Kick-off: right hand and forearm prosthesis, controlled by muscle signals

Our partner clinic sees people with a short forearm stump who want fingers that close round things, and who can't pay for a commercial powered hand. We will build 20 a year, in an adult man's size.

What it must do:
- Form a wrap grip and a thumb-to-index pinch, with the digits driven separately.
- Hold 0.5 kg in a wrap grip. Pinch with at least 5 N in a short squeeze.
- Close fully within 1.2 s.
- Run 2 hours on a charge, gripping a third of the time. It charges from a 12 V adapter.
- One switch cuts all drives, and the wearer can then push the fingers open.
- Take 20 N bending a straight fingertip backward, without damage.

Limits:
- Length 480 mm at most; 100 mm across the knuckles; forearm 85 by 52 mm, to go into a sleeve.
- Mass 750 g at most, without harness.
- Use indoors and on short walks in the rain, 5 to 35 °C.
- A damaged finger is exchanged at the bench with hand tools.

What it must fit:
- The stump is oval, 64 by 46 mm, tapers to its end, and gives us 70 mm of length. Its axis stands 31 degrees off the forearm's line, toward the palm side.
- The clinic supplies the harness, which is held by M4 screws.
- Two dry muscle electrodes, 26 x 14 x 4 mm, must touch the skin: one for opening, one for closing.

Parts and bought-in work should stay below 1,500 euro a hand. We are a small prosthetics workshop. There is no money for hardened moulds, and one technician assembles each hand.

## Design

**What each finger has to carry**

The 0.5 kg load is 5 N, or 1.25 N on each of four fingers. It lies on the middle segments, 55 mm from the knuckle, and asks 1.25 x 55 = 69 N mm there. The return spring adds 21 N mm on a straight finger and up to 45 on a closed one, so a knuckle must hold 0.09 to 0.11 N m without a pause. The pinch is harder but short: 5 N at about 97 mm is 0.49 N m. The 20 N push backward gives 20 x 103 = 2,060 N mm at the knuckle. Solid stops must take that, not the drive.

**Five small motors in the forearm**

Motors in the palm would leave the wrist free. But the palm must hold the knuckle seats, the thumb's bracket and the springs, and five servos need 68 mm of length there. They go into the forearm, which is 76 mm wide and about 46 mm deep.

With 2.5 mm walls, about 41 mm of depth is left. A standard servo is about 40 mm high before a spool is put on it. I choose five micro servos with 23 x 12 mm cases, in rows 14 mm apart. They give 0.147 N m for good and 0.42 N m at their current limit. Their current control tells when a finger has met something.

**One tendon closes, one spring opens**

A push rod with joints linked to each other would close each finger along one fixed path, and touch a bottle at one or two places. I leave the three joints free and close them with one 0.6 mm braided tendon. A second tendon for opening would need its own winding and slack control, so a spring opens the digit.

The spool winds at 3.5 mm radius. That gives 0.147 / 0.0035 = 42 N for good and 120 N in a squeeze; the tendon breaks at 450 N. Closing all joints takes in 23.4 mm, or about 385 degrees, which at 430 degrees/s lasts 0.9 s. Using the full 1.2 s would allow a 2.6 mm radius, but the drum's core would then be smaller than the servo's 4.9 mm spline.

The tendon's levers are 3.5, 2.5 and 1.55 mm from knuckle to tip in a straight finger, so the knuckle closes first. In the pinch the index knuckle's lever grows to 6.4 mm.

**Links that open all three joints**

The spring pulls a clevis behind the knuckle. From there a rear link and a front link run to a fin on the fingertip, and two 25 mm struts hold them off the segments. The spring is 0.4 mm wire, 72 coils, stretched from 37 to 86 mm. With 62 coils the end joint would ask an estimated 48 N of tendon, against 42 N for good, and a fingertip could slacken after the squeeze. Ten more coils take at least 17% off the pull: 48 x 0.83 = 40 N. On the straight digit the spring pulls with 1.8 N at 11.7 mm behind the hinge line: 21 N mm, against about 11 from the digit's weight. That leaves 10 N mm for friction, where 62 coils would leave 16, so opening has to be tried with the palm down. A round saddle on the knuckle keeps the spring behind the pin when the finger bends.

**One digit, made five times**

Fingers of different lengths would look more natural, but would multiply moulds and jigs. All five digits are alike, with hinges 40 and 30 mm apart; the knuckles stand at different places along the palm. Only the thumb's knuckle bracket differs, with a higher tendon guide.

The segments are sintered PA12, tumbled and reamed. A braid under load would cut into nylon, so in the segments it slides only on steel pins. The knuckles and long links are milled 6061 aluminium: they have thin lugs and prongs that must grip pins, where nylon would creep. Pads and fingertip caps are chloroprene, pressed in printed moulds, since 100 of each a year don't pay for hardened ones.

**Keeping tendon pull out of the shell**

Five tendons at the limit pull with 600 N. A sintered palm frame holds the knuckles, spring tubes and tendon eyelets. It butts against the servo carrier at the wrist, so the pull is taken as a push through these two pieces. The tendons run about 9 mm above the middle of the deck that takes the push, so the shell's screws still have to keep frame and carrier from tilting.

Each 9.4 mm spool turns in a reamed 9.9 mm well. The 0.25 mm gap is too small for a slack tendon to slip through. The spools are turned from 7075, since only about 0.7 mm of metal is left round the spline.

**Shell and socket**

The palm, forearm and socket are one sintered PA12 piece. A separate socket would suit other stumps more easily, but needs a strong joint just where the arm bends. Two 3 mm ribs carry the forearm past the elbow notches into the socket's cup. With 20 N on the fingertips, 310 mm ahead, I estimate 9 MPa there.

The back cover is printed separately. At 0.3% scatter each, two bosses 95.5 mm apart can differ by 0.3% x 95.5 x 1.41 = 0.4 mm between the two pieces. So one spigot locates the cover, a slot clocks it, and the other three seats are wide.

**Power, leads and the stop**

Self-locking gears would hold a grip without current, but the wearer couldn't push the fingers open after switching off. I keep gears that can be driven back and pay in battery life.

The pack is 7.4 V, 1.5 Ah. Five servos hold on about 1.3 A from it, so a grip held a third of the time averages 0.43 A; movement and squeezes come on top. The controller board lies under the battery tray, with the switch and magnetic charging socket in a deep oval in the cover. It also carries a buzzer, since a grip is lost without current and the wearer must be warned in time. Whether it is heard through the sleeve has to be tried. Servo leads run below the carrier's deck and tendons above it. Electrode leads pass through potted slots in the socket's wall.

**Assembly and repair**

The technician builds and checks each digit first, then screws the frame into the shell, with three screws from the back and one from the palm side. Each digit's tail goes into its seat with one M3 screw, and its spring follows. The carrier goes in with servos, battery and board, then the liner, electrodes, cover and palm pad.

To exchange a finger, take off the cover (five screws, and two of the harness's) and the carrier (four), free the tendon at its spool, unhook the spring, and undo one screw. The thumb's screw lies under a flap of the palm pad.

**Check against the brief**

- Separate digits, wrap and pinch: met, with five drives. Choosing a grip by two muscle signals is left to the controller's program, still to be written.
- 0.5 kg in a wrap: to be tested. The knuckle holds 0.13 N m against 0.11 at most. The end joint asks an estimated 40 N of tendon, against 42 N for good. That is little to spare on an estimate, so a fingertip may still slacken after the squeeze. The pull has to be worked out with the braid's friction before release; above 42 N, the fin must be lower.
- Pinch of 5 N: to be tested. I expect about 6.5 N, from 120 N at the 6.4 mm lever less friction and the spring, if the index's outer joints stay on their straight stops. After 3 s it falls to about 2.1 N, to spare the servos.
- Closing in 1.2 s: met, 0.9 s.
- 2 hours on a charge: to be tested; I expect 1.9 to 2.3, since 0.1 of the 1.5 Ah is kept in reserve, so it may fall short. At the worse rate 2 hours take 1.4 x 2 / 1.9 + 0.1 = 1.6 Ah, and the pack must grow to that. Holding without a pause empties the pack in about 69 minutes.
- 12 V charging: met, at 1 A.
- Switch: met, it cuts all drives. Pushing open: to be tested, since the tendon must then turn the servo's gears back. If a finger sticks, the servos need easier gears. A grip is also lost when the battery is empty. So the controller keeps back the last 0.1 Ah, on which the buzzer sounds and the hand still holds what it has but starts no new grip. Five servos and the buzzer then draw 1.3 + 0.1 = 1.4 A, which gives 0.1 / 1.4 = 0.071 hours, or 4.3 minutes, to put a load down. The pack's voltage at that point has to be found under load.
- 20 N backward: to be tested. The knuckle pin presses the nylon ears with 27 MPa. The middle joint is worse: 20 x 63 / 4.1 = 307 N on about 8 mm² of shoulder, nearly 40 MPa. Should it dent, that shoulder must be broader.
- Size: met in length, 433 of 480 mm, across the knuckles, 90 of 100 mm, and in the straight forearm, 76 by 46 of 85 by 52 mm. Open at the socket: it is about 56 mm deep, since stump, liner and walls alone take 46 + 4 + 5 = 55 mm, and about 60 mm over the bars for the harness. The clinic must say whether the sleeve can be wider there.
- Mass: to be weighed. My budget is 580 g; the pieces add up to nearer 650 g. Both are below 750 g.
- Rain: to be tested. Joints and vents are open; the cover has drains. Varnish on the board, with its contacts and the buzzer's hole masked, isn't in the model yet. The return springs are plain spring steel and need stainless wire against rust, with their pull worked out anew.
- 5 to 35 °C: to be tested. Holding without a pause, the five servos turn nearly 9 W into heat inside the forearm. The controller reads the temperatures of servos and pack, sounds the buzzer in time to put a load down, and then cuts the drives; the limits have to be found at 35 °C, inside the sleeve. This cut-off and the charge reserve belong to the controller's program, which the model below doesn't contain. No hand may go to a wearer until both are in and their limits are found.
- Finger exchange: met, with hand tools.
- Stump, harness and electrodes: met. Inside its liner the bore is 64 by 46.5 mm and about 71 mm deep, at 31 degrees; the harness has four M4 inserts, and the electrodes stand about 1 mm out of the liner. The taper has to be checked on a cast. A larger stump needs a new shell.
- 1,500 euro: not costed. Servos, liner, electrodes and sintered pieces must be priced first. Like digits, micro servos, sintered pieces and printed moulds serve it.

design.py (build123d, millimetres) builds the pieces and their assembly, and ends with product, the parts list, where each made piece names the folder of its shop programs. Its other words: bodies: what moves as one, the first standing still; joins: how the copies of a body hold; joints: a tree, each at 0 in the pose drawn; stops: copies that meet at the end of a range; loops: pins that close a linkage; couples: gears, screws, belts and cables; springs: their two ends; cables: drawn only; order: each copy with the way it comes from, and how far; show: about six seconds of the product at work; stands: false if it is held, hung or bolted down; mounted: what a wall, door or bench holds; carries: the load of its use; yearly: how many are made in a year; spec: the ratings, loads, sizes and flows of such a product; drives: what moves each axis; tools: tool points with their payload. Part 1 of 3:

FILE: design.py
"""Myoelectric right hand and forearm: five like digits, each closed by a tendon and opened by a spring through its back links.

The palm looks up, the fingers point to -y and the thumb stands at -x.
A digit's pieces are drawn with x toward its tip, z toward its palm side and y along its pins.
"""
import cmath
import math
from bisect import bisect
from functools import cache
from itertools import accumulate

from build123d import *


# ---------------------------------------------------------------- digit
FIRST, MIDDLE = 40, 30                  # hinge to hinge
HALF, TOP = 8, 5.4                      # half width; palm face above the hinge line
FLOOR, TROUGH = 3.6, 4.9                # the open back: its floor and half width
EAR, BARREL, GAP = 3.2, 5.4, 0.25       # hinge radius; half width of the inner barrel; side play
SHOULDER = 0.6                          # the straight stops meet this far past a hinge
PIN, PIN_TIGHT, PIN_METAL, PIN_FREE = 2.5, 2.45, 2.49, 2.6      # the pins, and their eyes: tight in nylon, tight in aluminium, running
ROOT_PIN, ROOT_METAL, ROOT_FREE = 3, 2.98, 3.1      # one blackened pin through both lugs of the knuckle, and across the gap between them
HINGE_PIN, END_PIN, STRUT_PIN, LINK_PIN, KNUCKLE_PIN, ANCHOR_PIN = 15, 16, 14, 10, 16, 8
KNURL, KNURL_D, KNURL_TEETH = 7, 2.54, 12
LEAD_IN, SOFT, EAR_PROUD = 0.3, 0.4, 0.2       # and the round on a digit's edges, and how far the discs on its ears stand out
GROOVE, GROOVE_FLOOR = 2.2, 0.9         # the tendon's groove
TENDON, TENDON_HOLE = 0.6, 1.2          # braided polyethylene that breaks at 450 N
# In the segments the tendon slides on steel only. Its levers fall from knuckle to tip: 3.5, 2.5 and 1.55 in the straight finger, 6.4 at a knuckle bent for the pinch.
# So the end joint and the middle joint stay on their straight stops while the fingertip presses in the pinch, up to the servo's limit.
TENDON_PIN, TENDON_PIN_LONG, TENDON_PIN_TIGHT = 2, 12, 1.95     # pressed across the groove, with their ends under the pads
PIN_BOSS, PIN_BOSS_HALF, PIN_HIGH = 4, 6.3, 3.8       # their bosses stand up into the pads
FIRST_PINS, MIDDLE_PIN, MIDDLE_REST = [(12.6, PIN_HIGH), (29.5, PIN_HIGH)], (12, PIN_HIGH), (19, 1.2)       # the tendon runs under the pins and over the rest
TENDON_PINS = FIRST_PINS + [(FIRST + x, z) for x, z in (MIDDLE_PIN, MIDDLE_REST)]
FIRST_ROOF, MIDDLE_ROOF = (15, 27), (14.5, 17)      # here the groove is roofed over, which ties the segment's halves
FIRST_DRUM, END_FLOOR = 2, -1           # the groove's floor, clear of the tendon: round the first barrel, and beside the end pin, which lies bare
ANCHOR, ANCHOR_D, ANCHOR_HALF = (5.2, -1.5), 3, 3.2       # the bar in the tip, on which nothing slides, and the block that holds it
SEAT_HALF, SEAT_TOP = 7.3, 5            # recess under a pad
PAD_HALF, PAD_TOP = 8.5, 6.7
FIRST_PAD = [(7, 0.2), (11, PAD_TOP + 0.3), (31, PAD_TOP + 0.3), (33.6, 1), (32.6, -1.2), (25, -2.3), (15, -1.8)]
MIDDLE_PAD = [(9.4, PAD_TOP + 0.3), (9.4, 3), (11.2, -2.3), (22.6, -1.8), (24.8, 3.6), (26.3, 5.4), (26.3, PAD_TOP + 0.3)]
FIRST_SIDE = [(0, 0), (1.2, -2.5), (1.2, -7.4), (10, -7.7), (18, -6.1), (28, -5.3), (FIRST + SHOULDER, -5.2), (FIRST + SHOULDER, 0),
              (38.3, 2), (35.6, TOP), (9.5, TOP), (6.2, 0.9), (2.5, 0.5)]
MIDDLE_SIDE = [(0, 0), (SHOULDER, -2.5), (SHOULDER, -5.2), (11, -5.3), (15, -6), (19, -7.4), (MIDDLE + SHOULDER, -6.3), (MIDDLE + SHOULDER, 0),
               (27.7, 2.9), (28.7, 3.8), (28.7, TOP), (6.5, TOP), (3.5, 2), (2.5, 1.2)]
TIP_SIDE = [(0, 0), (SHOULDER, -2.5), (SHOULDER, -6), (3.2, -8), (32, -8), (32, TOP), (8, TOP), (5.7, 1.1), (2.8, 0.4)]
TIP_BACK, TIP_FALL, TIP_ROUND = -7.9, 0.065, 3      # the tip's rounded back falls to meet the cap
CAP_EDGE = [(10, 8.4), (6.4, 1.2), (15.5, -8.4)]
CAP = [(4, 8.7, -8, 6.6, 2.4), (9, 8.7, -7.7, 6.8, 2.6), (14, 8.7, -6.9, 7.2, 3), (19, 8.6, -5.9, 7.6, 3.5), (24, 8.5, -4.8, 7.9, 4.1),
       (27.8, 7.8, -3.5, 7.6, 4.3), (30.7, 6, -1.8, 6.1, 3.5), (32.4, 3.3, 0.1, 4.3, 1.9), (32.8, 1, 1.6, 2.9, 0.6)]     # x, half width, back, palm, corner
NOSE = [(4, 7.1, -6, 5, 2), (16, 6.8, -4.8, 5.2, 2), (28, 4.8, -1.2, 5, 2)]       # under the cap
FIN = [(0, -14.2), (9, -11.2), (17, -7.8), (25, -4.8), (25, -1), (3, -5), (2, -8.5)]
FIN_HALF, FIN_NOSE, FIN_END, FIN_CORNER, FIN_BLEND = 2.9, 2.3, 24.5, 1, 1.4
NAIL_GROOVE = [(-2, 1), (10.2, 0.55)]      # x, half width

# the pins of the back links in the straight digit, from the knuckle
PIN_A, PIN_B, PIN_C = (2, -11.7), (35.4, -17.2), (FIRST + MIDDLE, -11.4)
STRUT, FOOT_Z = 25, -0.6                # the struts' feet lie under the pads, and below the tendon
PIN_E, PIN_F = [(x + math.sqrt(STRUT ** 2 - (FOOT_Z - z) ** 2), FOOT_Z) for x, z in (PIN_A, PIN_B)]
REAR_LINK, FRONT_LINK = math.dist(PIN_A, PIN_B), math.dist(PIN_B, PIN_C)
EYE, STRUT_EYE, LINK_HIGH, STRUT_HIGH, LINK_KNEE, LINK_TAPER = 2.9, 2.5, 3.2, 3, 56, 5       # a link's taper leaves its eye at the knee's angle
STRUT_HALF, INNER_FORK, OUTER_FORK = 1.2, 3.1, 5.3
CLEVIS, CLEVIS_SWING = 7.5, -65
STEM, STEM_EYE, STEM_HALF, STEM_HOLE = 9, 1.6, 0.9, 1.2     # the stem on which the spring is hooked

# knuckle bracket, and its seat on the frame
KNUCKLE_BACK, KNUCKLE_LOW, KNUCKLE_SHOULDER, CHEEK, CHEEK_HALF, CHEEK_TOP = -12, -8, 1.6, -3.6, 7.7, 5.7
STOP_FROM, STOP_RELIEF = -5.2, 0.4      # the straight stop bears only far from the pin
LUG_INNER, LUG_GAP_BACK, LUG_GAP_FLOOR, LUG_GAP_R = 2.8, -4.2, -2, 1.5
GUIDE_R, GUIDE_OVER = 1.5, 1.7          # both mouths of the tendon's guide are rounded like a trumpet's
FINGER_GUIDE, THUMB_GUIDE = (LUG_GAP_BACK, 4.2), (-8.5, 8)      # its front face and its height
BEAD = 1.2                              # the closed stops are rounded on top
FINGER_STOP = [(-0.9, 2), (-0.9, CHEEK_TOP)], BEAD      # the face of the closed stop, and the round above it
THUMB_STOP = [(0.7, 2.3), (2.25, CHEEK_TOP)], 0.5        # further forward on the thumb, which stops opposite the fingers
SADDLE, SADDLE_HALF, SADDLE_NOSE = 8.4, 2.2, 1.5
TAIL_END, TAIL_HALF, TAIL_LOW, TAIL_HIGH, TAIL_PLAY = -31, 4, -3.6, 0.8, 0.2
FINGER_SCREW, THUMB_SCREW, TAIL_GRIP, TAIL_ACCESS = -24, -19, 2.8, 6.1      # an M3 screw draws the tail to its seat: from the back, on the thumb from the front
MOUNT_HALF, MOUNT_LOW, MOUNT_TOP = 5.6, -10.5, -0.5

# knuckles: place, and how far each finger is fanned
NAMES = ["index", "middle", "ring", "little", "thumb"]
KNUCKLES = [((-32.5, 3, 27), -5), ((-8.5, -10, 21), -1.5), ((16, -6, 28.5), 2), ((39, 10.5, 31.5), 6)]
FINGER_DIP = 1.5
THUMB_AT, THUMB_RISE = (-19, 33, 76), 57.5
THUMB_YAW, THUMB_ROLL = -3, -10         # its seat is turned in the collar, so that it closes on the index finger, pad to pad
COLLAR_PLACE = Pos(THUMB_AT) * Rot(0, 0, -90) * Rot(0, -THUMB_RISE, 0) * Rot(180, 0, 0)
DIGITS = [Pos(at) * Rot(0, 0, fan - 90) * Rot(0, FINGER_DIP, 0) for at, fan in KNUCKLES]
DIGITS.append(Pos(THUMB_AT) * Rot(0, 0, THUMB_YAW - 90) * Rot(0, -THUMB_RISE, 0) * Rot(180 + THUMB_ROLL, 0, 0))
BEND, THUMB_BEND = 90, 60

# Return springs: each is hooked on its clevis, runs through a slotted tube and is hooked on a pin at the wrist.
# It pulls with 1.8 N on the straight digit, nearly twice what the digit's weight asks; a closed one draws it 62 out, round the knuckle's saddle, to 4.1 N.
SPRING_WIRE, SPRING_D, SPRING_COILS, SPRING_FREE, SPRING_FITTED = 0.4, 5, 72, 37, 86
TUBE_D, TUBE_BORE, TUBE_FLARE, TUBE_SLOT, TUBE_PAST = 7.9, 5.6, 0.6, 1.8, 3
TUBE_WINDOWS = [(38, 54), (60, 76)]
ANCHOR_Z = SPRING_FITTED + PIN / 2
TUBE_AIMS = [(-11, 96, 14), (-4.5, 82, 11), (4.5, 86, 13), (14, 101, 14.5), (-16.8, 106, 18.5)]

# ---------------------------------------------------------------- shells
WALL, SEAM, SEAM_GAP, SKIN_STEP = 2.5, 30, 1, 4.5
PALM_SPANS = 9                          # of the palm's net, up to the wrist
ELBOW_Y, CUFF_ANGLE, CUFF_YAW, ELBOW_R = 235, 31, -1, 45
CUFF = Pos(0, ELBOW_Y, SEAM) * Rot(CUFF_ANGLE, 0, CUFF_YAW)       # y along the cuff, z toward its palm side
ELBOW_LEG = ELBOW_R * math.tan(math.radians(CUFF_ANGLE / 2))
ELBOW_ARC = ELBOW_R * math.radians(CUFF_ANGLE)
COVER_END = 29.5                        # along the cuff


def both(half):
    """A section's control points from those of one side."""
    return [(-x, z) for x, z in half] + [(x, z) for x, z in half[::-1] if x]


def front_row(wide, top):
    return both([(wide, 22), (wide, 33), (wide - 3, top - 4), (26, top - 0.5), (17, top), (8, top), (0, top)])


def back_row(wide, low):
    deep = (SEAM - low) / 28
    return both([(wide, 36), (wide, 27), *[(x * wide / 37, SEAM - z * deep) for x, z in
                                           [(34.5, 12), (29.5, 19), (24, 22.7), (19, 25), (14, 26.6), (8.5, 27.6), (3, 28)]]])


# control nets of the two skins: y, then (x, z) from the thumb's side to the little finger's
PALM_KNUCKLES = [(-43, 22), (-43, 30), (-42, 35), (-25, 35), (-19, 27.5), (-10, 28.7), (-1, 27.5), (6, 36.5), (17, 35.5), (28, 38), (45, 41), (48, 32), (47, 22)]
PALM_NET = [
    (-12, PALM_KNUCKLES), (0, PALM_KNUCKLES),
    (12, [(-43, 22), (-44, 30), (-43, 37), (-27, 35), (-18, 31), (-10, 31), (-2, 32), (6, 37), (17, 36.5), (28, 38), (45, 41), (48, 32), (47, 22)]),
    (22, [(-43, 22), (-44, 31), (-41, 42), (-29, 41), (-15, 39), (-8, 36), (-1, 36), (7, 39), (17, 39), (28, 39), (44, 41.5), (48, 32), (47, 22)]),
    (25, [(-43, 22), (-43, 32), (-37, 50), (-26, 57), (-13, 58), (-7, 44), (-1, 38), (7, 39), (17, 40), (28, 41), (43, 41), (47, 32), (47, 22)]),
    (28, [(-43, 22), (-43, 34), (-33, 57), (-25, 80), (-11, 81), (-7, 53), (-2, 40), (7, 40), (17, 40), (28, 41), (43, 41), (47, 32), (47, 22)]),
    (40, [(-43, 22), (-42, 35), (-33, 64), (-31, 90), (-6, 91), (-7, 58), (-1, 44), (8, 42), (18, 42), (28, 43), (42, 43), (46, 32), (46, 22)]),
    (53, [(-42, 22), (-41, 35), (-32, 61), (-28, 82), (-10, 82), (-8, 58), (0, 47), (9, 45), (19, 45), (29, 47), (41, 46), (45, 32), (45, 22)]),
    (66, [(-40, 22), (-39, 34), (-34, 54), (-27, 68), (-15, 68), (-8, 56), (1, 49), (10, 48), (19, 48), (29, 48), (39, 46), (44, 32), (44, 22)]),
    (82, [(-37, 22), (-37, 33), (-34, 46), (-26, 55), (-16, 56), (-7, 51), (1, 49), (10, 48), (19, 48), (28, 48), (37, 45), (43, 32), (43, 22)]),
    (96, [(-36, 22), (-36, 33), (-33, 43), (-26, 47), (-17, 48), (-8, 48), (0, 47), (9, 47), (18, 47), (27, 47), (36, 43), (41, 33), (41, 22)]),
    (106, front_row(37, 45.5)), (111, front_row(37, 46)), (128, front_row(37.5, 46)), (160, front_row(38, 46)), (195, front_row(38, 46.5)),
    (218, front_row(38, 46.5)), (235, front_row(38.5, 47.5)), (252, front_row(37.5, 45)), (270, front_row(34, 42))]
BACK_KNUCKLES = [(-43, 36), (-43, 24), (-40, 11), (-33, 6), (-24, 8), (-17, 4), (-9, 0), (-2, 3), (4, 10), (10, 9), (17, 8), (23, 11), (27, 14), (32, 12), (41, 11), (47, 16), (47, 26), (47, 36)]
BACK_NET = [
    (-14, BACK_KNUCKLES), (2, BACK_KNUCKLES), (22, BACK_KNUCKLES),
    (46, [(-42, 36), (-42, 25), (-39, 14), (-33, 8), (-25, 8), (-19, 4), (-12, 1), (-5, 3), (1, 7), (7, 6), (14, 6), (20, 8), (25, 11), (30, 11), (38, 11), (44, 16), (46, 26), (46, 36)]),
    (70, [(-38, 36), (-38, 26), (-35, 17), (-30, 10), (-24, 7), (-19, 5), (-13, 3), (-8, 2), (-2, 3), (4, 3), (11, 3), (17, 5), (22, 7), (28, 9), (35, 12), (41, 17), (44, 27), (44, 36)]),
    (92, [(-36, 36), (-36, 27), (-33, 18), (-28, 12), (-23, 8), (-18, 6), (-13, 4), (-8, 3), (-3, 3), (3, 3), (9, 3), (16, 5), (21, 6), (27, 9), (33, 12), (39, 18), (42, 27), (42, 36)]),
    (106, back_row(37, 3)), (111, back_row(37, 2.5)), (128, back_row(37.5, 2)), (160, back_row(38, 1)), (195, back_row(38, 0.5)),
    (218, back_row(38, 1)), (235, back_row(38, 0.5)), (252, back_row(37, -0.5)), (270, back_row(35.5, -0.5))]
SOCKET = [(-46, 32, 38, 29, 0.14), (-27, 32.5, 35.5, 29, 0.12), (-9, 34, 32, 29.5, 0.08), (10, 35.5, 28.5, 30, 0.04), (29, 36.5, 26, 30.5, 0.01),
          (48, 36.5, 25, 30.5, 0), (69, 36.5, 25, 30.5, 0), (90, 36.5, 25, 30.5, 0)]       # along the cuff, half width, palm side, back, and how square its palm side is
SOCKET_BACK_FULL = 0.07
SOCKET_END, SOCKET_SKEW = [(66, 30), (75.5, 19), (82.5, 9), (84, 0), (82, -10), (80, -20), (80, -38)], 5

PALM_FRONT = [(-50, 7.5), (-24, 7), (-20.5, 11), (-18, -5.5), (0.5, -5.5), (1.5, 12), (6.5, -1.8), (26, -1.5), (23, 24), (28.5, 14.2), (42, 15.6), (52, 21)]
COVER_FRONT = [(-50, 8.5), (-38, 7.5), (-28, 4), (-15, -7.5), (1, -9), (3, -4), (26.5, -0.5), (27.5, 11.5), (41, 13), (52, 16.5)]
COVER_CHEEKS = [(40, 52, [(11, 14), (16, 19), (21.5, 30)]), (-50, -36, [(7, 22), (11.5, 27), (11.5, 30)])]
COLLAR, COLLAR_TILT, COLLAR_FRONT, COLLAR_BACK, COLLAR_HALF, COLLAR_ROUND = -4.9, 10, 4.3, -17, 8.2, (3.5, 7.5)      # in the collar's frame; its corners at the front and the back
THUMB_SLOT = [(41, 2.8), (66.5, 2.8), (70.5, 7), (80, 7)]      # height, half width
PALM_PAD_T, PALM_PAD_TILT, PALM_PAD_X, PALM_PAD_LEVEL, PALM_PAD_FLARE = 1.8, 37, -3, 18, 70     # its outline lies on a tilted plane, and its edge flares from a line under the palm
PALM_PAD = [(-38, 31), (-33, 28.5), (-26, 28), (-20, 28), (-16, 20.5), (-9, 17.5), (-3, 19), (1, 23.5), (9, 25.5), (16, 28), (19.5, 35), (24, 40), (35, 45), (44, 57), (52, 73),
            (52, 84), (43, 89.5), (25, 91.5), (5, 86), (-2, 77), (-3, 66), (-6, 55.5), (-15, 53), (-27, 54), (-34, 52), (-38.5, 46), (-40.5, 38)]
ELBOW_NOTCH = [(184, 27), (196, 31.5), (197, 40.5), (204.5, 40), (209, 33), (220, 27)]
WRIST_NOTCH_Y, WRIST_NOTCH, WRIST_DIMPLE = 108, 3, (37, 26.2)      # a notch above the seam, and a dimple below it
CUFF_SLOTS = [[(-15.5, 195), (-23, 199.5), (-28.5, 208), (-28.5, 216), (-26.5, 226), (-24.5, 226), (-20.5, 212)],
              [(30, 220), (29.8, 237), (31.7, 238), (31.3, 229)]]       # a wedge gapes on each side, where the socket leaves the forearm
GUTTER_LOW, GUTTER_WALL = 43.2, 1.2     # over the battery the thumb's wedge is blind, and runs off outside the rib
DRAINS, DRAIN_D = [(x, y) for x in (-28.5, 28.5) for y in (200, 225)], 3      # what comes in there leaves through the cover's floor and its oval
KNUCKLE_GROOVES = [((-32.4, 9), (-30.8, 29.5)), ((-9, -4), (-8.6, 16.5)), ((15.6, 0.5), (14.9, 21.5)), ((37.5, 15), (35, 35))]
KNUCKLE_GROOVE_W, KNUCKLE_GROOVE_DEEP = 2, 1
SCALLOP_Y, SCALLOP_Z, SCALLOP_R, SCALLOP_LONG = 2.4, -16.1, (1.9, 0.5), 10      # two in the cover's edge over the middle finger's clevis, and two over the ring finger's
VENTS, VENT_W = [(6, 94.5, 122), (17.5, 105, 123)], 6.4       # x each side, from y, to y
SIDE_SLOT_AT, SIDE_SLOT_TILT, SIDE_SLOT, SIDE_SLOT_W, SIDE_SLOT_DEEP, SIDE_SLOT_R = (-28.8, 145, 11), 43, 42, 6.5, 3, 3.6
OVAL = [(0, 177), (16, 183), (24, 197), (26, 215), (22, 234), (12, 243), (0, 246)]
LUGS, LUG_LONG, LUG_SKEW, LUG_CROWN = [19, 71.5], 16, -2.5, (0, -32.3)     # the bars across the back of the cuff, for the harness
LUG_ENDS = [((33.3, -26.5), (35.8, -6), [7.5]), ((-30.5, -34.3), (-37.8, -3.5), [8, 22.5])]     # each end face, and the rings along it
LUG_RING_D, LUG_RING_H, LUG_HOLE, LUG_SINK = 12.6, 0.7, 5, 7.5
# The harness comes with the fitting and is screwed to M4 inserts: two in the socket's bar, and two in its cup, through the cover's bar
LUG_SEAT, LUG_INSERT, LUG_BOSS, LUG_GAP, BAR_DEPTHS, CUP_SEATS = 0.3, 3, 8, 0.3, [3.6, 3.6, 2], {0: 7.5, 2: 4}

# screws: M3 into brass inserts wherever the hand comes apart
COVER_SCREWS = [(-25.5, 104.5), (25.5, 104.5), (-31, 181.5), (31, 181.5), (-35, 47)]
POST_AT, POST_TOP = (2, 75), 42
BOSS_D, SPIGOT_D, SPIGOT, COUNTERBORE, M3_CLEAR, M3_GRIP, M3_LONG = 8.6, 7, 0.6, 5.9, 3.4, 2.2, 6
INSERT_D, INSERT_LONG, INSERT_HOLE, INSERT_BOSS = 4, 4, 5, 7.4
ST, ST_LONG, ST_PILOT, ST_DEEP = 2, 8, 1.5, 6       # tapping screws for the servos' ears
BOSS_TOP = SEAM + SEAM_GAP / 2 + SPIGOT
# One spigot at the wrist locates the cover; the farthest from it clocks the cover in a slot that points there, and the other three stand free
COVER_PILOT, COVER_CLOCK = COVER_SCREWS[0], COVER_SCREWS[3]
SPIGOT_CLOSE, SPIGOT_FREE, SPIGOT_BOSS = 7.3, 8, 9.6        # their seats in the palm shell, and the bosses round these
M3_COARSE = 3.6                         # ISO 273 coarse, for the cover's screws
HEAD_ROOM, HEAD_ROOM_HIGH, HEAD_ROOM_TAPER = 6.3, 4.5, 1    # their counterbores widen at the foot, so that each head can follow its insert

# the socket's closed bore: along the cuff, half width, palm side and back
BORE = [(10.5, 24.5, 17, 17.5), (15, 26.5, 19, 20), (22, 28.3, 21, 22.5), (30, 30, 22, 24), (38, 32.6, 22.5, 26.6),
        *[(y, 34, 22.5, 28) for y in range(46, 95, 8)]]
CUP_WALL, CUP_ROOT = 2.2, 27            # from here on the cup is one with the outer wall
LINER_T, LINER_SHORT = 2, 1
ELECTRODE, ELECTRODE_BOW, ELECTRODE_PLAY = (4, 26, 14), 20, 0.2      # each is bedded in a pocket of the socket's wall
ELECTRODE_X, ELECTRODE_Y, ELECTRODE_TURN = 35, 50, 12       # turned toward the palm side, so that its lead passes above the seam
ELECTRODES = [Pos(0, ELECTRODE_Y, 0) * Rot(0, side, 0) * Pos(ELECTRODE_X - ELECTRODE_BOW, 0, 0) * Rot(0, turn, 0) * Pos(ELECTRODE_BOW, 0, 0)
              for side, turn in ((0, -ELECTRODE_TURN), (180, ELECTRODE_TURN))]      # in the cuff's frame
ACH_PLUG, ACH_X = (1.4, 4.3, 4.2), -1.5     # JST ACH, three-pole, flush in the electrode's end
ACH_PLACE = Pos(ACH_X, (ACH_PLUG[1] - ELECTRODE[1]) / 2, 0)
LEAD_WAY, LEAD_WAY_LONG, LEAD_SEAL = (1.8, 4.6), 18, 9.5     # a slot inside the wall passes that plug, and is then potted round the lead
RIB_X, RIB_T, RIB_FROM, RIB_KNEE, RIB_FOOT, RIB_LOW = 22, 3, 124, 247, 25.5, -10     # two deep ribs carry the forearm past the notches into the cup

# ---------------------------------------------------------------- inside
PLATE_LOW, PLATE_TOP, PLATE_END = 18.5, 21, 109.5
PLATE = [(-36, 22), (-25, 22), (-15, 10), (-2, 10), (9, 14), (22, 14), (31, 30), (40, 31), (37, 60), (27, 84), (19, 97), (19, PLATE_END),
         (-12, PLATE_END), (-19, 104), (-19, 92), (-31, 78), (-29, 40), (-36, 36)]
FRAME_SCREWS = [(3, 24), (24, 34), (-27, 72)]
WEB_T, WEB_UNDER = 2.4, 2.6             # a web under each finger's tendon takes its pull
THUMB_POST = [(40, 20), (60, 20), (54, 29), (54, 55), (47, 50), (42, 46), (42, 29)]
THUMB_POST_W, THUMB_EYELET, TENDON_WAY = 10, (-35, 7.4), 2.4
EYELET_D, EYELET_LONG, EYELET_BORE, EYELET_R, EYELET_SEAT = 3, 3, 1, 3, 3.1
COMB_T, COMB_TOP, COMB_ENDS, COMB_X = 4, 41, (-9.5, 19), [-6, 1.6, 5.4, 16.2, -2.2]
COMB_Y = PLATE_END - COMB_T
DECK_LOW, DECK_TOP, DECK_HALF, DECK_END = 28, 31, 29.7, 181.5
DECK = [(PLATE_END, 12), (114.5, 12), (114.5, 23), (124, DECK_HALF), (131, DECK_HALF), (137, 24), (159, 24), (165, DECK_HALF), (173, DECK_HALF), (177, 24), (DECK_END, 24)]      # y, half width
DECK_SCREWS = [(x, y) for x in (-26, 26) for y in (127, 169)]
SERVO_Y, SERVO_PITCH, SERVO_ROWS = 117.5, 14, [1, 4, 2, 0, 3]      # each digit's row; the rows face right and left in turn
SERVO_X = [12.7, -9.5, 8.9, -5.7, 5.1]     # row by row the spools stand closer in, so that each tendon runs straight past the wells before it
SERVO_PLAY, HOOD_WALL, EAR_BOSS = 0.3, 1.3, 4.2
# micro servo, 23 x 12 case with 32 ears and a 25-tooth spline
SERVO_L, SERVO_W, SERVO_EARS, SERVO_EAR_T, SERVO_HOLES, SERVO_UP, SERVO_DOWN, SERVO_AXIS = 22.8, 12.2, 32.3, 2.5, 27.8, 6.8, 16.7, 6.1
SERVO_POST, SERVO_POST_D = -6.6, 5.6
SERVO_COLLAR_D, SERVO_COLLAR, SPLINE_D, SPLINE_ROOT, SPLINE, SPLINE_TEETH, SERVO_LEAD_Z = 11.6, 4, 4.9, 4.4, 3, 25, -11.9
SERVO_RATED, SERVO_PEAK, SERVO_SPEED = 0.147, 0.42, 430     # N m for good at 0.35 A, N m at the current limit of 0.95 A, degrees a second under load
SERVO_MID, SERVO_Z = SERVO_AXIS - SERVO_L / 2, DECK_LOW - SERVO_EAR_T
SERVOS = [Pos(SERVO_X[row], SERVO_Y + row * SERVO_PITCH, SERVO_Z) * Rot(0, 0, 180 * (row % 2)) for row in SERVO_ROWS]
SPLINE_FOOT, SPLINE_TOP = SERVO_UP + SERVO_COLLAR - 2, SERVO_UP + SERVO_COLLAR + SPLINE
SPOOL_D, SPOOL_CORE, SPOOL_H, SPOOL_FLANGE, SPOOL_GROOVE, SPOOL_PLAY, SPOOL_HOLE = 9.4, 6.4, 3.6, 0.6, 1.8, 0.04, 0.8
SPOOL_Z = SERVO_UP + SERVO_COLLAR + 0.4
SPOOL_R, SPOOL_TIE = (SPOOL_CORE + TENDON) / 2, ((SPOOL_CORE + SPOOL_HOLE) / 2, 0)
SPOOL_LANE = SPOOL_Z + SPOOL_FLANGE + SPOOL_GROOVE / 2
LANE_Z = SERVO_Z + SPOOL_LANE
WINDS = [math.copysign(1, x - SERVO_X[row]) for x, row in zip(COMB_X, SERVO_ROWS)]      # on which side of its spool each tendon runs on
WELL, WELL_WALL, WELL_WINDOW = 9.9, 0.95, 2     # each spool turns in a reamed well, whose gap of 0.25 a slack tendon can't pass
WELL_FOOT, WELL_TOP = SERVO_UP + SERVO_COLLAR + 0.1, SPOOL_Z + SPOOL_H
BATTERY, BATTERY_Y, CUSHION = (40, 51, 12.3), 208, (32, 42, 0.8)
TRAY_TOP, TRAY_T, TRAY_WALL, TRAY_HIGH, TRAY_PLAY, TRAY_LIP = 29.3, 1.6, 1.2, 8, 0.3, 3
BATTERY_Z = TRAY_TOP + CUSHION[2]
BATTERY_TOP = BATTERY_Z + BATTERY[2]
BOARD_W, BOARD_L, BOARD_T, BOARD_HOLE, STAND_OFF, STAND_OFF_D = 37, 48, 1.6, 2.2, 3, 5.6
BOARD = Pos(0, BATTERY_Y, TRAY_TOP - TRAY_T - STAND_OFF) * Rot(0, 180, 0)       # under the tray, its parts toward the back cover
BOARD_HOLES = [(x, y) for x in (-15, 15) for y in (-20.8, 20.8)]
SMALL_INSERT_D, SMALL_INSERT, SMALL_INSERT_HOLE = 3, 3, 3.6     # M2
PLUG_Y, PLUG_PITCH = -13.5, 9
PLUGS = [(side, PLUG_Y + k * PLUG_PITCH) for side, k in ((1, 0), (-1, 2), (-1, 1), (-1, 0), (1, 1), (-1, 3), (1, 3))]       # five servos and two electrodes: edge and place
# JST side entry, PH three-pole and XH five-pole: width, depth, height, what a plug stands out, and the depth with the feet
PH_SOCKET, XH_SOCKET = (7.9, 6, 4.8, 2, 7.6), (14.9, 7, 6.1, 2.8, 11.5)
XH_PITCH, CORE, FINE_CORE, WIRE = 2.5, 1.1, 0.8, 1.4        # and a core of a servo's lead, of an electrode's, and a battery wire
SWITCH_AT, SWITCH, LEVER, SWITCH_TRAVEL = (-4.2, -20.8), (11.6, 4, 5), (2.5, 2, 6), 2.5
CHARGE_AT, CHARGE_SOCKET = (-4, -14), (11, 4.6, 8.4)
BUTTON_AT, BUTTON_HOLE, LAMP_AT, LAMP_PITCH, LAMP_HOLE = (6.3, -19), 4.6, (6.3, -12.6), 1.7, 4       # two lamps, green and amber
BUZZER_AT, BUZZER = (14, 4.5), (8.5, 8.5, 4)        # in the free place between two lead sockets
PANEL_LOW, PANEL_TOP, PANEL_PLAY = 14.9, 16.4, 0.6      # a floor deep in the cover's oval hides the board, and lets its controls through
PANEL = [(183, 18), (191, 18), (191, 40), (247, 40)]        # y, half width

MIN = (Align.CENTER, Align.CENTER, Align.MIN)
MAX = (Align.CENTER, Align.CENTER, Align.MAX)


# ---------------------------------------------------------------- helpers
def at(place, x, y, z):
    """A point of a placed piece, in the product's frame."""
    return tuple(round(v, 4) for v in (place * Pos(x, y, z)).position)


def way(place, x, y, z):
    """A direction of a placed piece, in the product's frame."""
    return tuple(round(v, 6) for v in (place * Pos(x, y, z)).position - place.position)


def outline(points, radius=0, eyes=(), plane=Plane.XZ):
    """A polygon with rounded corners, and round eyes (x, y, radius) added to it."""
    with BuildSketch(plane) as sketch:
        with BuildLine():
            FilletPolyline(*points, radius=radius, close=True) if radius else Polyline(*points, close=True)
        make_face()
        for x, y, r in eyes:
            with Locations((x, y)):
                Circle(r)
    return sketch.sketch


def mirrored(half):
    """An outline that is symmetric about x, from its upper half."""
    return half + [(x, -y) for x, y in half[::-1]]


def plan_of(half, z):
    """A level outline that is symmetric about y, from its half widths along y."""
    return outline([(x, y) for y, x in mirrored(half)], plane=Plane.XY.offset(z))


def rounded_section(x, half, low, high, radius):
    with BuildSketch(Plane.YZ.offset(x)) as sketch:
        with Locations((0, (low + high) / 2)):
            RectangleRounded(2 * half, high - low, radius)
    return sketch.sketch


def block(x0, x1, y0, y1, z0, z1):
    return Solid.make_box(x1 - x0, y1 - y0, z1 - z0, Plane((x0, y0, z0)))


def rod(x, z, d, y0, y1):
    """A cylinder across the digit."""
    return Solid.make_cylinder(d / 2, y1 - y0, Plane((x, y0, z), z_dir=(0, 1, 0)))


def post(x, y, d, z0, z1):
    return Solid.make_cylinder(d / 2, z1 - z0, Plane((x, y, z0)))


def bar(a, b, d):
    """A cylinder from one point to another."""
    a, b = Vector(a), Vector(b)
    return Solid.make_cylinder(d / 2, (b - a).length, Plane(a, z_dir=b - a))


def pin_hole(x, z, d, half):
    """A hole across the digit, with a lead-in at each face."""
    mouths = [Solid.make_cone(d / 2, d / 2 + 2 * LEAD_IN, 2 * LEAD_IN, Plane((x, s * (half - LEAD_IN), z), z_dir=(0, s, 0))) for s in (1, -1)]
    return rod(x, z, d, -half - 1, half + 1).fuse(*mouths)


def insert_hole(x, y, z, d=INSERT_D, deep=INSERT_HOLE):
    """For a heat-set insert, with a lead-in."""
    mouth = Solid.make_cone(d / 2, d / 2 + 2 * LEAD_IN, 2 * LEAD_IN, Plane((x, y, z - LEAD_IN)))
    return post(x, y, d, z - deep, z).fuse(mouth)


def link_place(a, b):
    """A link with its origin on pin a and its x toward pin b."""
    return Pos(a[0], 0, a[1]) * Rot(0, -math.degrees(math.atan2(b[1] - a[1], b[0] - a[0])), 0)


def pin_place(pin, start):
    return Pos(pin[0], start, pin[1]) * Rot(-90, 0, 0)


HOOKS = [at(d, PIN_A[0] - STEM, 0, PIN_A[1]) for d in DIGITS]
TUBES = [Location(Plane(hook, z_dir=(axis := Vector(aim) - Vector(hook)), x_dir=axis.cross(Vector(0, 0, 1)))) for hook, aim in zip(HOOKS, TUBE_AIMS)]
COMB_HOLES = [Vector(x, COMB_Y + EYELET_LONG / 2, LANE_Z) for x in COMB_X]
# where each tendon sets out for the comb: a finger's from its knuckle, the thumb's from an eyelet on its post
GUIDES = [Vector(at(d, KNUCKLE_BACK, 0, FINGER_GUIDE[1])) for d in DIGITS[:4]] + [Vector(at(DIGITS[4], THUMB_EYELET[0], 0, THUMB_EYELET[1]))]
EYELETS = [Pos(hole) * Rot(-90, 0, 0) for hole in COMB_HOLES]
EYELETS.append(Location(Plane(GUIDES[4], z_dir=Vector(way(DIGITS[4], -1, 0, 0)) + (COMB_HOLES[4] - GUIDES[4]).normalized())))


# ---------------------------------------------------------------- digit
def segment_section():
    """Across a segment: round at the palm side, leaning in toward the back."""
    with BuildSketch(Plane.YZ) as sketch:
        Polygon((-6.3, -9), (6.3, -9), (HALF, -3.3), (HALF, TOP), (-HALF, TOP), (-HALF, -3.3), align=None)
        fillet(sketch.vertices().group_by(Axis.Y)[-1], 1.8)
    return sketch.sketch


@cache
def pad_seat():
    """What stays of a segment under its pad."""
    with BuildPart() as seat:
        extrude(rounded_section(-5, SEAT_HALF, -14, SEAT_TOP, 1.6), amount=55)
    return seat.part


def pad_recess(points):
    with BuildPart() as recess:
        extrude(outline(points, 0.8), amount=HALF + 2, both=True)
        add(pad_seat(), mode=Mode.SUBTRACT)
    return recess.part


def groove(x0, x1, low=GROOVE_FLOOR):
    return block(x0, x1, -GROOVE / 2, GROOVE / 2, low, PAD_TOP)


def pin_boss(x, z):
    return rod(x, z, PIN_BOSS, -PIN_BOSS_HALF, PIN_BOSS_HALF)


def tendon_pin_hole(x, z):
    """With a lead-in, and room for it out to the pad."""
    mouths = [rod(x, z, TENDON_PIN_TIGHT + 2 * LEAD_IN, *sorted((s * PIN_BOSS_HALF, s * HALF))) for s in (1, -1)]
    cones = [Solid.make_cone(TENDON_PIN_TIGHT / 2, TENDON_PIN_TIGHT / 2 + LEAD_IN, LEAD_IN, Plane((x, s * (PIN_BOSS_HALF - LEAD_IN), z), z_dir=(0, s, 0))) for s in (1, -1)]
    return rod(x, z, TENDON_PIN_TIGHT, -HALF, HALF).fuse(*mouths, *cones)


@cache
def first_pad_seat():
    """The seat with the pins' bosses, and a notch at each end of the pad, through which the tendon rises when a joint is bent."""
    (rear, z), (front, z) = FIRST_PINS
    notches = [block(x0, x1, -GROOVE / 2, GROOVE / 2, FLOOR, z + PIN_BOSS / 2 - 0.1) for x0, x1 in ((-5, rear), (front, 50))]
    return pad_seat() + [pin_boss(*place) for place in FIRST_PINS] + notches


@cache
def middle_pad_seat():
    return pad_seat() + pin_boss(*MIDDLE_PIN)


def lips(x0, x1):
    """What breaks both edges of the groove, where it lies open on the palm face."""
    flare = [(TOP - LEAD_IN - 0.2, GROOVE / 2 - 0.2), (TOP + 1, GROOVE / 2 + LEAD_IN + 1)]
    return Solid.extrude(outline([(y, z) for z, y in mirrored(flare)], plane=Plane.YZ.offset(x0)).face(), (x1 - x0, 0, 0))


def ear_discs():
    return [Solid.make_cone(EAR - 0.1, EAR - 0.1 - EAR_PROUD, EAR_PROUD, Plane((0, s * HALF, 0), z_dir=(0, s, 0))) for s in (1, -1)]


def segment(side, length, pad, strut_x, pins, roof, root_gap, root_hole):
    """A first or middle segment: ears at its root, a barrel at its end, and an open back in which a strut swings."""
    with BuildPart() as part:
        extrude(segment_section(), amount=length + 5, both=True)
        extrude(outline(side, SOFT, [(0, 0, EAR), (length, 0, EAR)]), amount=HALF + 1, both=True, mode=Mode.INTERSECT)
        add(ear_discs())
        # the open back, which gets shallower to pass under the barrel
        trough = [(-5, -10), (length + 5, -10), (length + 5, -EAR - 0.1), (length - 3, -EAR - 0.1), (length - 8.5, 0), (length - 11.5, FLOOR), (-5, FLOOR)]
        extrude(outline(trough), amount=TROUGH, both=True, mode=Mode.SUBTRACT)
        # room for the barrel between the ears, and for the next ears beside the barrel
        add(rod(0, 0, 2 * (EAR + root_gap), -BARREL - GAP, BARREL + GAP), mode=Mode.SUBTRACT)
        add([rod(length, 0, 2 * (EAR + GAP), y, y + 4) for y in (BARREL, -BARREL - 4)], mode=Mode.SUBTRACT)
        # conical bosses that centre the strut
        for s in (1, -1):
            add(Solid.make_cone(2.2, 3.2, TROUGH - STRUT_HALF, Plane((strut_x, s * (STRUT_HALF + GAP), FOOT_Z), z_dir=(0, s, 0))))
        # the tendon's groove, which the pad covers, and the steel pins across it
        add(lips(-1, length), mode=Mode.SUBTRACT)
        add(pad_recess(pad), mode=Mode.SUBTRACT)
        add([pin_boss(*place) for place in pins])
        add([groove(-1, roof[0]), groove(roof[1], length), groove(length, length + 4, END_FLOOR)], mode=Mode.SUBTRACT)
        add([tendon_pin_hole(*place) for place in pins], mode=Mode.SUBTRACT)
        add([pin_hole(0, 0, root_hole, HALF + EAR_PROUD), pin_hole(strut_x, FOOT_Z, PIN_TIGHT, SEAT_HALF)], mode=Mode.SUBTRACT)
    return part.part


def make_first_segment():
    with BuildPart() as first:
        add(segment(FIRST_SIDE, FIRST, FIRST_PAD, PIN_E[0], FIRST_PINS, FIRST_ROOF, 0.6, ROOT_FREE))
        add(rod(FIRST, 0, 2 * FIRST_DRUM, -GROOVE, GROOVE))
        add(pin_hole(FIRST, 0, PIN_TIGHT, BARREL), mode=Mode.SUBTRACT)
    return first.part


def make_middle_segment():
    with BuildPart() as middle:
        add(segment(MIDDLE_SIDE, MIDDLE, MIDDLE_PAD, PIN_F[0] - FIRST, [MIDDLE_PIN, MIDDLE_REST], MIDDLE_ROOF, GAP, PIN_FREE))
        add([groove(MIDDLE - 4, MIDDLE, 0), pin_hole(MIDDLE, 0, PIN_TIGHT, BARREL)], mode=Mode.SUBTRACT)
    return middle.part


def pad_blank(points):
    """A pad before its seat is taken out: a little waisted along the digit, and rounded all along its rim."""
    x0, x1 = min(x for x, z in points), max(x for x, z in points)
    with BuildPart() as blank:
        loft([rounded_section(x, PAD_HALF - waist / 2, -8, PAD_TOP - waist, 2.6) for x, waist in ((x0 - 1, -0.1), ((x0 + x1) / 2, 0.3), (x1 + 1, -0.1))])
        extrude(outline(points, 0.8), amount=HALF + 2, both=True, mode=Mode.INTERSECT)
        grip_face = Shell(blank.faces().filter_by(GeomType.BSPLINE))
        rim = [edge for edge in grip_face.edges() if sum(edge in face.edges() for face in grip_face.faces()) == 1]
        fillet(rim, SOFT)
    return blank.part


def make_first_pad():
    with BuildPart() as pad:
        add(pad_blank(FIRST_PAD))
        add(first_pad_seat(), mode=Mode.SUBTRACT)
    return pad.part


def make_middle_pad():
    with BuildPart() as pad:
        add(pad_blank(MIDDLE_PAD))
        add(middle_pad_seat(), mode=Mode.SUBTRACT)
    return pad.part


@cache
def nose():
    with BuildPart() as part:
        loft([rounded_section(*row) for row in NOSE], ruled=True)
    return part.part


@cache
def fin():
    """The nail: a fin on the back of the tip, whose eye takes the front link."""
    with BuildPart() as part:
        extrude(outline(FIN, eyes=[(0, PIN_C[1], EYE)]), amount=FIN_HALF, both=True)
        extrude(outline(mirrored([(-4, FIN_HALF), (15, FIN_HALF), (FIN_END, FIN_NOSE)]), FIN_CORNER, plane=Plane.XY), amount=20, both=True, mode=Mode.INTERSECT)
    return part.part


@cache
def behind_cap():
    with BuildPart() as part:
        extrude(outline([(-20, 30), (CAP_EDGE[0][0], 30), *CAP_EDGE, (CAP_EDGE[-1][0], -30), (-20, -30)]), amount=30, both=True)
    return part.part


def nail_blend():
    """The hollow fillet from each flank of the nail to the tip's back."""
    wide, low = FIN_HALF + FIN_BLEND, TIP_BACK + (4 + FIN[-2][0]) * TIP_FALL
    with BuildPart() as blend:
        with BuildSketch(Plane.YZ.offset(FIN[-2][0])):
            with Locations((0, low)):
                Rectangle(2 * wide, 2 * FIN_BLEND)
            with Locations((wide, low - FIN_BLEND), (-wide, low - FIN_BLEND)):
                Circle(FIN_BLEND, mode=Mode.SUBTRACT)
        extrude(amount=14, dir=(1, 0, TIP_FALL))
    return blend.part

def make_tip_segment():
    with BuildPart() as nail_groove:
        extrude(outline([(-2, -14.3), (10.5, -9.6), (10.5, -16), (-2, -16)]), amount=FIN_HALF, both=True)
        extrude(outline(mirrored(NAIL_GROOVE), NAIL_GROOVE[1][1] - 0.05, plane=Plane.XY), amount=20, both=True, mode=Mode.INTERSECT)
    with BuildPart() as tip:
        extrude(rounded_section(-4, HALF, -12, TOP, 2.2), amount=22)
        extrude(rounded_section(-4, HALF, TIP_BACK, 12, TIP_ROUND), amount=23, dir=(1, 0, TIP_FALL), mode=Mode.INTERSECT)
        add(nail_blend())
        add(behind_cap(), mode=Mode.INTERSECT)
        add(nose())
        extrude(outline(TIP_SIDE, SOFT, [(0, 0, EAR)]), amount=HALF + 1, both=True, mode=Mode.INTERSECT)
        add([fin(), *ear_discs()])
        # hollow at its root, for the barrel, round a block that holds the tendon's bar
        hollow, foot = ANCHOR[0] + ANCHOR_D / 2 + 2, ANCHOR[1] - ANCHOR_D / 2 - 1.4
        add(block(-4, hollow, -TROUGH, TROUGH, foot, FLOOR) - block(EAR + 0.5, hollow, -ANCHOR_HALF, ANCHOR_HALF, foot, FLOOR), mode=Mode.SUBTRACT)
        add(rod(0, 0, 2 * (EAR + GAP), -BARREL - GAP, BARREL + GAP), mode=Mode.SUBTRACT)
        add(nail_groove.part, mode=Mode.SUBTRACT)
        # the tendon's spliced eye is hitched round the bar in two turns, where it is reached with the cap on
        add(groove(0, hollow, foot), mode=Mode.SUBTRACT)
        add(rod(*ANCHOR, ANCHOR_D, -GROOVE, GROOVE))
        add([pin_hole(0, 0, PIN_FREE, HALF + EAR_PROUD), pin_hole(0, PIN_C[1], PIN_FREE, FIN_HALF)], mode=Mode.SUBTRACT)
    return tip.part


@cache
def cap_blank():
    with BuildPart() as part:
        loft([rounded_section(*row) for row in CAP])
    return part.part


def make_tip_cap():
    with BuildPart() as cap:
        add(cap_blank())
        for room in (behind_cap(), nose(), fin()):
            add(room, mode=Mode.SUBTRACT)
    return cap.part


def link_side(length, high, eye):
    """A bar that swells into an eye at each end."""
    x, z = eye * math.cos(math.radians(LINK_KNEE)), eye * math.sin(math.radians(LINK_KNEE))
    with BuildSketch(Plane.XZ) as sketch:
        Polygon(*mirrored([(x, z), (LINK_TAPER, high / 2), (length - LINK_TAPER, high / 2), (length - x, z)])[::-1], align=None)
        with Locations((0, 0), (length, 0)):
            Circle(eye)
    return sketch.sketch


def link_plan(length, waist, slot):
    """A narrow fork round a strut at its root, and a wide one at its end."""
    with BuildSketch() as sketch:
        add(outline(mirrored([(-4, INNER_FORK), (5.5, INNER_FORK), (9, waist), (length - 9.5, waist), (length - 4.5, OUTER_FORK), (length + 4, OUTER_FORK)])[::-1], 0.9, plane=Plane.XY))
        SlotOverall(13.2, 2 * (STRUT_HALF + GAP), mode=Mode.SUBTRACT)
        add(outline(mirrored([(length - 7.2, 1.3), (length - 3.8, slot), (length + 6, slot)])[::-1], 1.1, plane=Plane.XY), mode=Mode.SUBTRACT)
    return sketch.sketch


REAR_FORKS, FRONT_FORKS = (REAR_LINK, 2.1, INNER_FORK + GAP), (FRONT_LINK, 1.9, FIN_HALF + GAP)


def forked_link(length, waist, slot, root_hole):
    with BuildPart() as link:
        extrude(link_side(length, LINK_HIGH, EYE), amount=OUTER_FORK, both=True)
        extrude(link_plan(length, waist, slot), amount=EYE + 1, both=True, mode=Mode.INTERSECT)
        add([pin_hole(0, 0, root_hole, INNER_FORK), pin_hole(length, 0, PIN_METAL, OUTER_FORK)], mode=Mode.SUBTRACT)
    return link.part


def make_rear_link():
    return forked_link(*REAR_FORKS, PIN_METAL)


def make_front_link():
    return forked_link(*FRONT_FORKS, PIN_FREE)


def make_strut():
    """Both struts of a digit are alike."""
    with BuildPart() as strut:
        extrude(link_side(STRUT, STRUT_HIGH, STRUT_EYE), amount=STRUT_HALF, both=True)
        add([pin_hole(x, 0, PIN_FREE, STRUT_HALF) for x in (0, STRUT)], mode=Mode.SUBTRACT)
    return strut.part


def make_clevis():
    with BuildPart() as clevis:
        extrude(outline(mirrored([(-CLEVIS, STEM_EYE), (-4.5, 1.7), (-1, EYE - 0.3), (0, EYE - 0.3)]), eyes=[(0, 0, EYE)]), amount=OUTER_FORK, both=True)
        extrude(outline(mirrored([(-CLEVIS, 2.2), (-4.2, OUTER_FORK), (4, OUTER_FORK)]), 0.6, plane=Plane.XY), amount=EYE + 1, both=True, mode=Mode.INTERSECT)
        extrude(outline(mirrored([(1 - CLEVIS, 1.8), (-3.3, INNER_FORK + GAP), (5, INNER_FORK + GAP)]), 0.8, plane=Plane.XY), amount=EYE + 1, both=True, mode=Mode.SUBTRACT)
        extrude(outline(mirrored([(-STEM + 0.4, STEM_EYE), (0.5 - CLEVIS, STEM_EYE)]), eyes=[(-STEM + 0.4, 0, STEM_EYE)]), amount=STEM_HALF, both=True)
        add([rod(-STEM + STEM_HOLE / 2, 0, STEM_HOLE, -STEM_HALF, STEM_HALF), pin_hole(0, 0, PIN_FREE, OUTER_FORK)], mode=Mode.SUBTRACT)
    return clevis.part


def knuckle_steps(guide, closed_stop):
    """The bracket from the side, widest first: each half width with the outline that stands so wide."""
    stop, low = FIRST_SIDE[2]
    rectangle = lambda x0, x1, z0, z1, radius=0: outline([(x0, z0), (x1, z0), (x1, z1), (x0, z1)], radius, plane=Plane.XY)
    # cheeks with the straight stop below and the closed stop above
    face, bead = closed_stop
    with BuildSketch() as profile:
        Polygon((CHEEK - 0.9, -1.2), (CHEEK, -4.2), (CHEEK, -6), (-2.5, low), (stop, low), (stop, STOP_FROM), (stop - STOP_RELIEF, STOP_FROM + 1), (stop - STOP_RELIEF, -2),
                *face, (CHEEK, CHEEK_TOP), (CHEEK, 3.2), (CHEEK - 0.9, 1), align=None)
        fillet(profile.vertices().filter_by(lambda v: v.Y < CHEEK_TOP - 1), 0.3)
        fillet(profile.vertices().group_by(Axis.Y)[-1].sort_by(Axis.X)[0], BEAD)
        fillet(profile.vertices().group_by(Axis.Y)[-1].sort_by(Axis.X)[-1], bead)
    cheek = profile.sketch
    with BuildSketch() as cheeks:
        add(cheek)
        Circle(EAR + GAP, mode=Mode.SUBTRACT)
    with BuildSketch() as lugs:
        add([cheek, rectangle(KNUCKLE_BACK, -1, KNUCKLE_LOW, 0)])
        Circle(EAR)
    # tail, with a lead-in for the frame's pocket
    with BuildSketch() as tail:
        add([lugs.sketch, rectangle(KNUCKLE_BACK, -3, -1, KNUCKLE_SHOULDER)])
        Polygon((TAIL_END + 0.6, TAIL_LOW), (-3, TAIL_LOW), (-3, TAIL_HIGH), (TAIL_END + 0.6, TAIL_HIGH), (TAIL_END, TAIL_HIGH - 0.6), (TAIL_END, TAIL_LOW + 0.6), align=None)
    # the tendon's guide, and the saddle round which the return spring lies when the digit is bent
    with BuildSketch() as middle:
        Circle(SADDLE)
        add(rectangle(-3, SADDLE + 1, -SADDLE - 1, LUG_GAP_FLOOR), mode=Mode.INTERSECT)
        fillet(middle.vertices().sort_by(Axis.X)[-1], SADDLE_NOSE)
        front = guide[0] if guide[0] < LUG_GAP_BACK else LUG_GAP_BACK + LUG_GAP_R       # a finger's guide ends at the gap between the lugs
        add([tail.sketch, rectangle(KNUCKLE_BACK, front, 0, guide[1] + GUIDE_OVER + 0.1)])
    return [(CHEEK_HALF, cheeks.sketch), (BARREL, lugs.sketch), (TAIL_HALF, tail.sketch), (SADDLE_HALF, middle.sketch)]


def trumpet(length):
    """The tendon's way through a guide, along x from 0, with the room that the cutter of its mouths takes."""
    r, rim = TENDON_HOLE / 2, TENDON_HOLE / 2 + GUIDE_R
    with BuildPart() as way_through:
        with BuildSketch():
            with BuildLine():
                Polyline((length, rim), (length + 1, rim), (length + 1, 0), (-1, 0), (-1, rim), (0, rim))
                RadiusArc((0, rim), (GUIDE_R, r), -GUIDE_R)
                Line((GUIDE_R, r), (length - GUIDE_R, r))
                RadiusArc((length - GUIDE_R, r), (length, rim), -GUIDE_R)
            make_face()
        revolve(axis=Axis.X)
    return way_through.part


def knuckle(guide, closed_stop, screw):
    steps, way_through = knuckle_steps(guide, closed_stop), Pos(KNUCKLE_BACK, 0, guide[1]) * trumpet(guide[0] - KNUCKLE_BACK)
    with BuildPart() as part:
        for half, side in steps:
            extrude(Plane.XZ * side, amount=half, both=True)
        # open between the two lugs
        with BuildSketch(Plane.XY.offset(LUG_GAP_FLOOR)):
            with Locations((LUG_GAP_BACK, 0)):
                RectangleRounded(20, 2 * LUG_INNER, LUG_GAP_R, align=(Align.MIN, Align.CENTER))
        extrude(amount=12, mode=Mode.SUBTRACT)
        add([way_through, post(screw, 0, 3, TAIL_LOW, TAIL_HIGH), pin_hole(0, 0, ROOT_METAL, BARREL)], mode=Mode.SUBTRACT)
    return part.part


def make_knuckle():
    return knuckle(FINGER_GUIDE, FINGER_STOP, FINGER_SCREW)


def make_thumb_knuckle():
    """Its guide stands higher than a finger's, since the thumb alone opposes them."""
    return knuckle(THUMB_GUIDE, THUMB_STOP, THUMB_SCREW)


def make_return_spring():
    with BuildPart() as spring:
        with BuildSketch():
            Circle(SPRING_D / 2)
            Circle(SPRING_D / 2 - SPRING_WIRE, mode=Mode.SUBTRACT)
        extrude(amount=SPRING_FITTED)
    return spring.part


def spline(play=0.0):
    """The corners of the servo's teeth."""
    return [cmath.rect((SPLINE_D, SPLINE_ROOT)[k % 2] / 2 + play, math.pi * k / SPLINE_TEETH) for k in range(2 * SPLINE_TEETH)]


def spline_section(z, play=0.0):
    return outline([(p.real, p.imag) for p in spline(play)], plane=Plane.XY.offset(z))


def make_spool():
    """The tendon's end comes up through the flange and is clamped under the screw's head; two spare turns lie on the drum."""
    with BuildPart() as spool:
        Cylinder(SPOOL_D / 2, SPOOL_H, align=MIN)
        with BuildSketch(Plane.XY.offset(SPOOL_FLANGE)):
            Circle(SPOOL_D)
            Circle(SPOOL_CORE / 2, mode=Mode.SUBTRACT)
        extrude(amount=SPOOL_GROOVE, mode=Mode.SUBTRACT)
        extrude(spline_section(0, SPOOL_PLAY), amount=SPOOL_H, dir=(0, 0, 1), mode=Mode.SUBTRACT)
        add(post(*SPOOL_TIE, SPOOL_HOLE, SPOOL_FLANGE + SPOOL_GROOVE, SPOOL_H), mode=Mode.SUBTRACT)
    return spool.part


# ---------------------------------------------------------------- skins
def on_spline(points, t):
    """The point at t (0 to the number of spans) on the cubic B-spline of these control points."""
    spans = len(points) - 3
    knots, k = [0, 0, 0, *range(spans + 1), spans, spans, spans], max(min(int(t), spans - 1), 0)
    near = points[k:k + 4]
    for r in (1, 2, 3):
        shares = [(t - knots[k + i + r]) / (knots[k + i + 4] - knots[k + i + r]) for i in range(4 - r)]
        near = [[a + (b - a) * s for a, b in zip(near[i], near[i + 1])] for i, s in enumerate(shares)]
    return near[0]


def round_elbow(x, y, z):
    """Carries a point of the straight arm round the bend into the cuff."""
    run = y - (ELBOW_Y - ELBOW_LEG)
    if run <= 0:
        return Vector(x, y, z)
    turn, past, radius = min(run, ELBOW_ARC) / ELBOW_R, max(run - ELBOW_ARC, 0), SEAM + ELBOW_R - z
    return Vector(x, ELBOW_Y - ELBOW_LEG + radius * math.sin(turn) + past * math.cos(turn), SEAM + ELBOW_R - radius * math.cos(turn) + past * math.sin(turn))


def even_steps(columns, spans):
    """Places along a net at which its sections stand evenly apart, so that a loft through them doesn't bulge."""
    fine = [i / 20 for i in range(20 * spans + 1)]
    rows = [[on_spline(column, t) for column in columns] for t in fine]
    run = [0, *accumulate(sum(map(math.dist, a, b)) / len(a) for a, b in zip(rows, rows[1:]))]
    count = round(run[-1] / SKIN_STEP)
    spots = [(bisect(run, s := run[-1] * k / count) - 1, s) for k in range(count)]
    return [fine[i] + (s - run[i]) / (run[i + 1] - run[i]) / 20 for i, s in spots] + [spans]


@cache
def skin(side, inset=0.0, spans=None):
    """The palm side (1) or the back (-1) as a solid, lofted through sections of its net; inset moves its face inward."""
    net = PALM_NET if side > 0 else BACK_NET
    columns = list(zip(*[[(x, y, z) for x, z in row] for y, row in net]))
    steps, across, sections = even_steps(columns, spans or len(net) - 3), 2 * (len(columns) - 3), []
    for t in steps:
        row, ahead = ([on_spline(column, t + step) for column in columns] for step in (0, 0.001))
        points = []
        for j in range(across + 1):
            p = Vector(on_spline(row, j / 2))
            normal = (Vector(on_spline(row, j / 2 + 0.001)) - p).cross(Vector(on_spline(ahead, j / 2)) - p).normalized() * side
            x, y, z = p - normal * inset
            if t in (0, steps[-1]):          # a room runs past the open ends and the rim
                y = p.Y + 0.2 * inset * (1 if t else -1)
            if j in (0, across):
                z = p.Z - 0.4 * inset * side
            points.append(round_elbow(x, y, z))
        sections.append(Wire([Edge.make_spline(points, parameters=list(range(across + 1))), Edge.make_line(points[-1], points[0])]))
    return Solid.make_loft(sections)


def socket_section(y, half, high, low, square, inset):
    """Across the socket, in the cuff's frame: an oval that is a little fuller at the back."""
    points = []
    for k in range(24):
        c, s = math.cos(math.radians(15 * k + 270)), math.sin(math.radians(15 * k + 270))
        full = 1 + (square if s > 0 else SOCKET_BACK_FULL) * (2 * s * c) ** 2
        points.append(((half - inset) * c * full, y, s * full * ((high + low) / 2 - inset + (high - low) / 2 * math.tanh(3 * s))))
    return Wire([Edge.make_spline(points, periodic=True, parameters=list(range(25)))])


def socket(inset=0.0):
    rows = [(y + 0.4 * inset * ((y == SOCKET[-1][0]) - (y == SOCKET[0][0])), *sizes, inset) for y, *sizes in SOCKET]
    return CUFF * Solid.make_loft([socket_section(*row) for row in rows])


@cache
def bore(inset=0.0):
    """The socket's bore, which tapers to a closed end; in the cuff's frame."""
    return Solid.make_loft([socket_section(y + inset * (y == BORE[0][0]), *sizes, 0, inset) for y, *sizes in BORE])


def past_seam(side):
    """All that lies beyond the rim of the palm shell (1) or the back cover (-1)."""
    z, bend = SEAM + side * SEAM_GAP / 2, ELBOW_Y - ELBOW_LEG
    end = bend + ELBOW_ARC + COVER_END - ELBOW_LEG + side * 0.3
    flat = lambda y, z: tuple(round_elbow(0, y, z))[1:]
    closing = [flat(end, -30), (300, -40), (-30, -40)] if side > 0 else [flat(end, -30), (360, 0), (360, 110), (-30, 110)]
    with BuildPart() as part:
        with BuildSketch(Plane.YZ):
            with BuildLine():
                ThreePointArc(flat(bend, z), flat(bend + ELBOW_ARC / 2, z), flat(bend + ELBOW_ARC, z))
                Polyline(flat(bend + ELBOW_ARC, z), flat(end, z), *closing, (-30, z), flat(bend, z))
            make_face()
        extrude(amount=60, both=True)
    return part.part


def before(edge, radius):
    """All that lies in front of a shell's stepped knuckle edge."""
    with BuildPart() as part:
        extrude(outline([*edge, (edge[-1][0], -30), (edge[0][0], -30)], radius, plane=Plane.XY), amount=60, both=True)
    return part.part
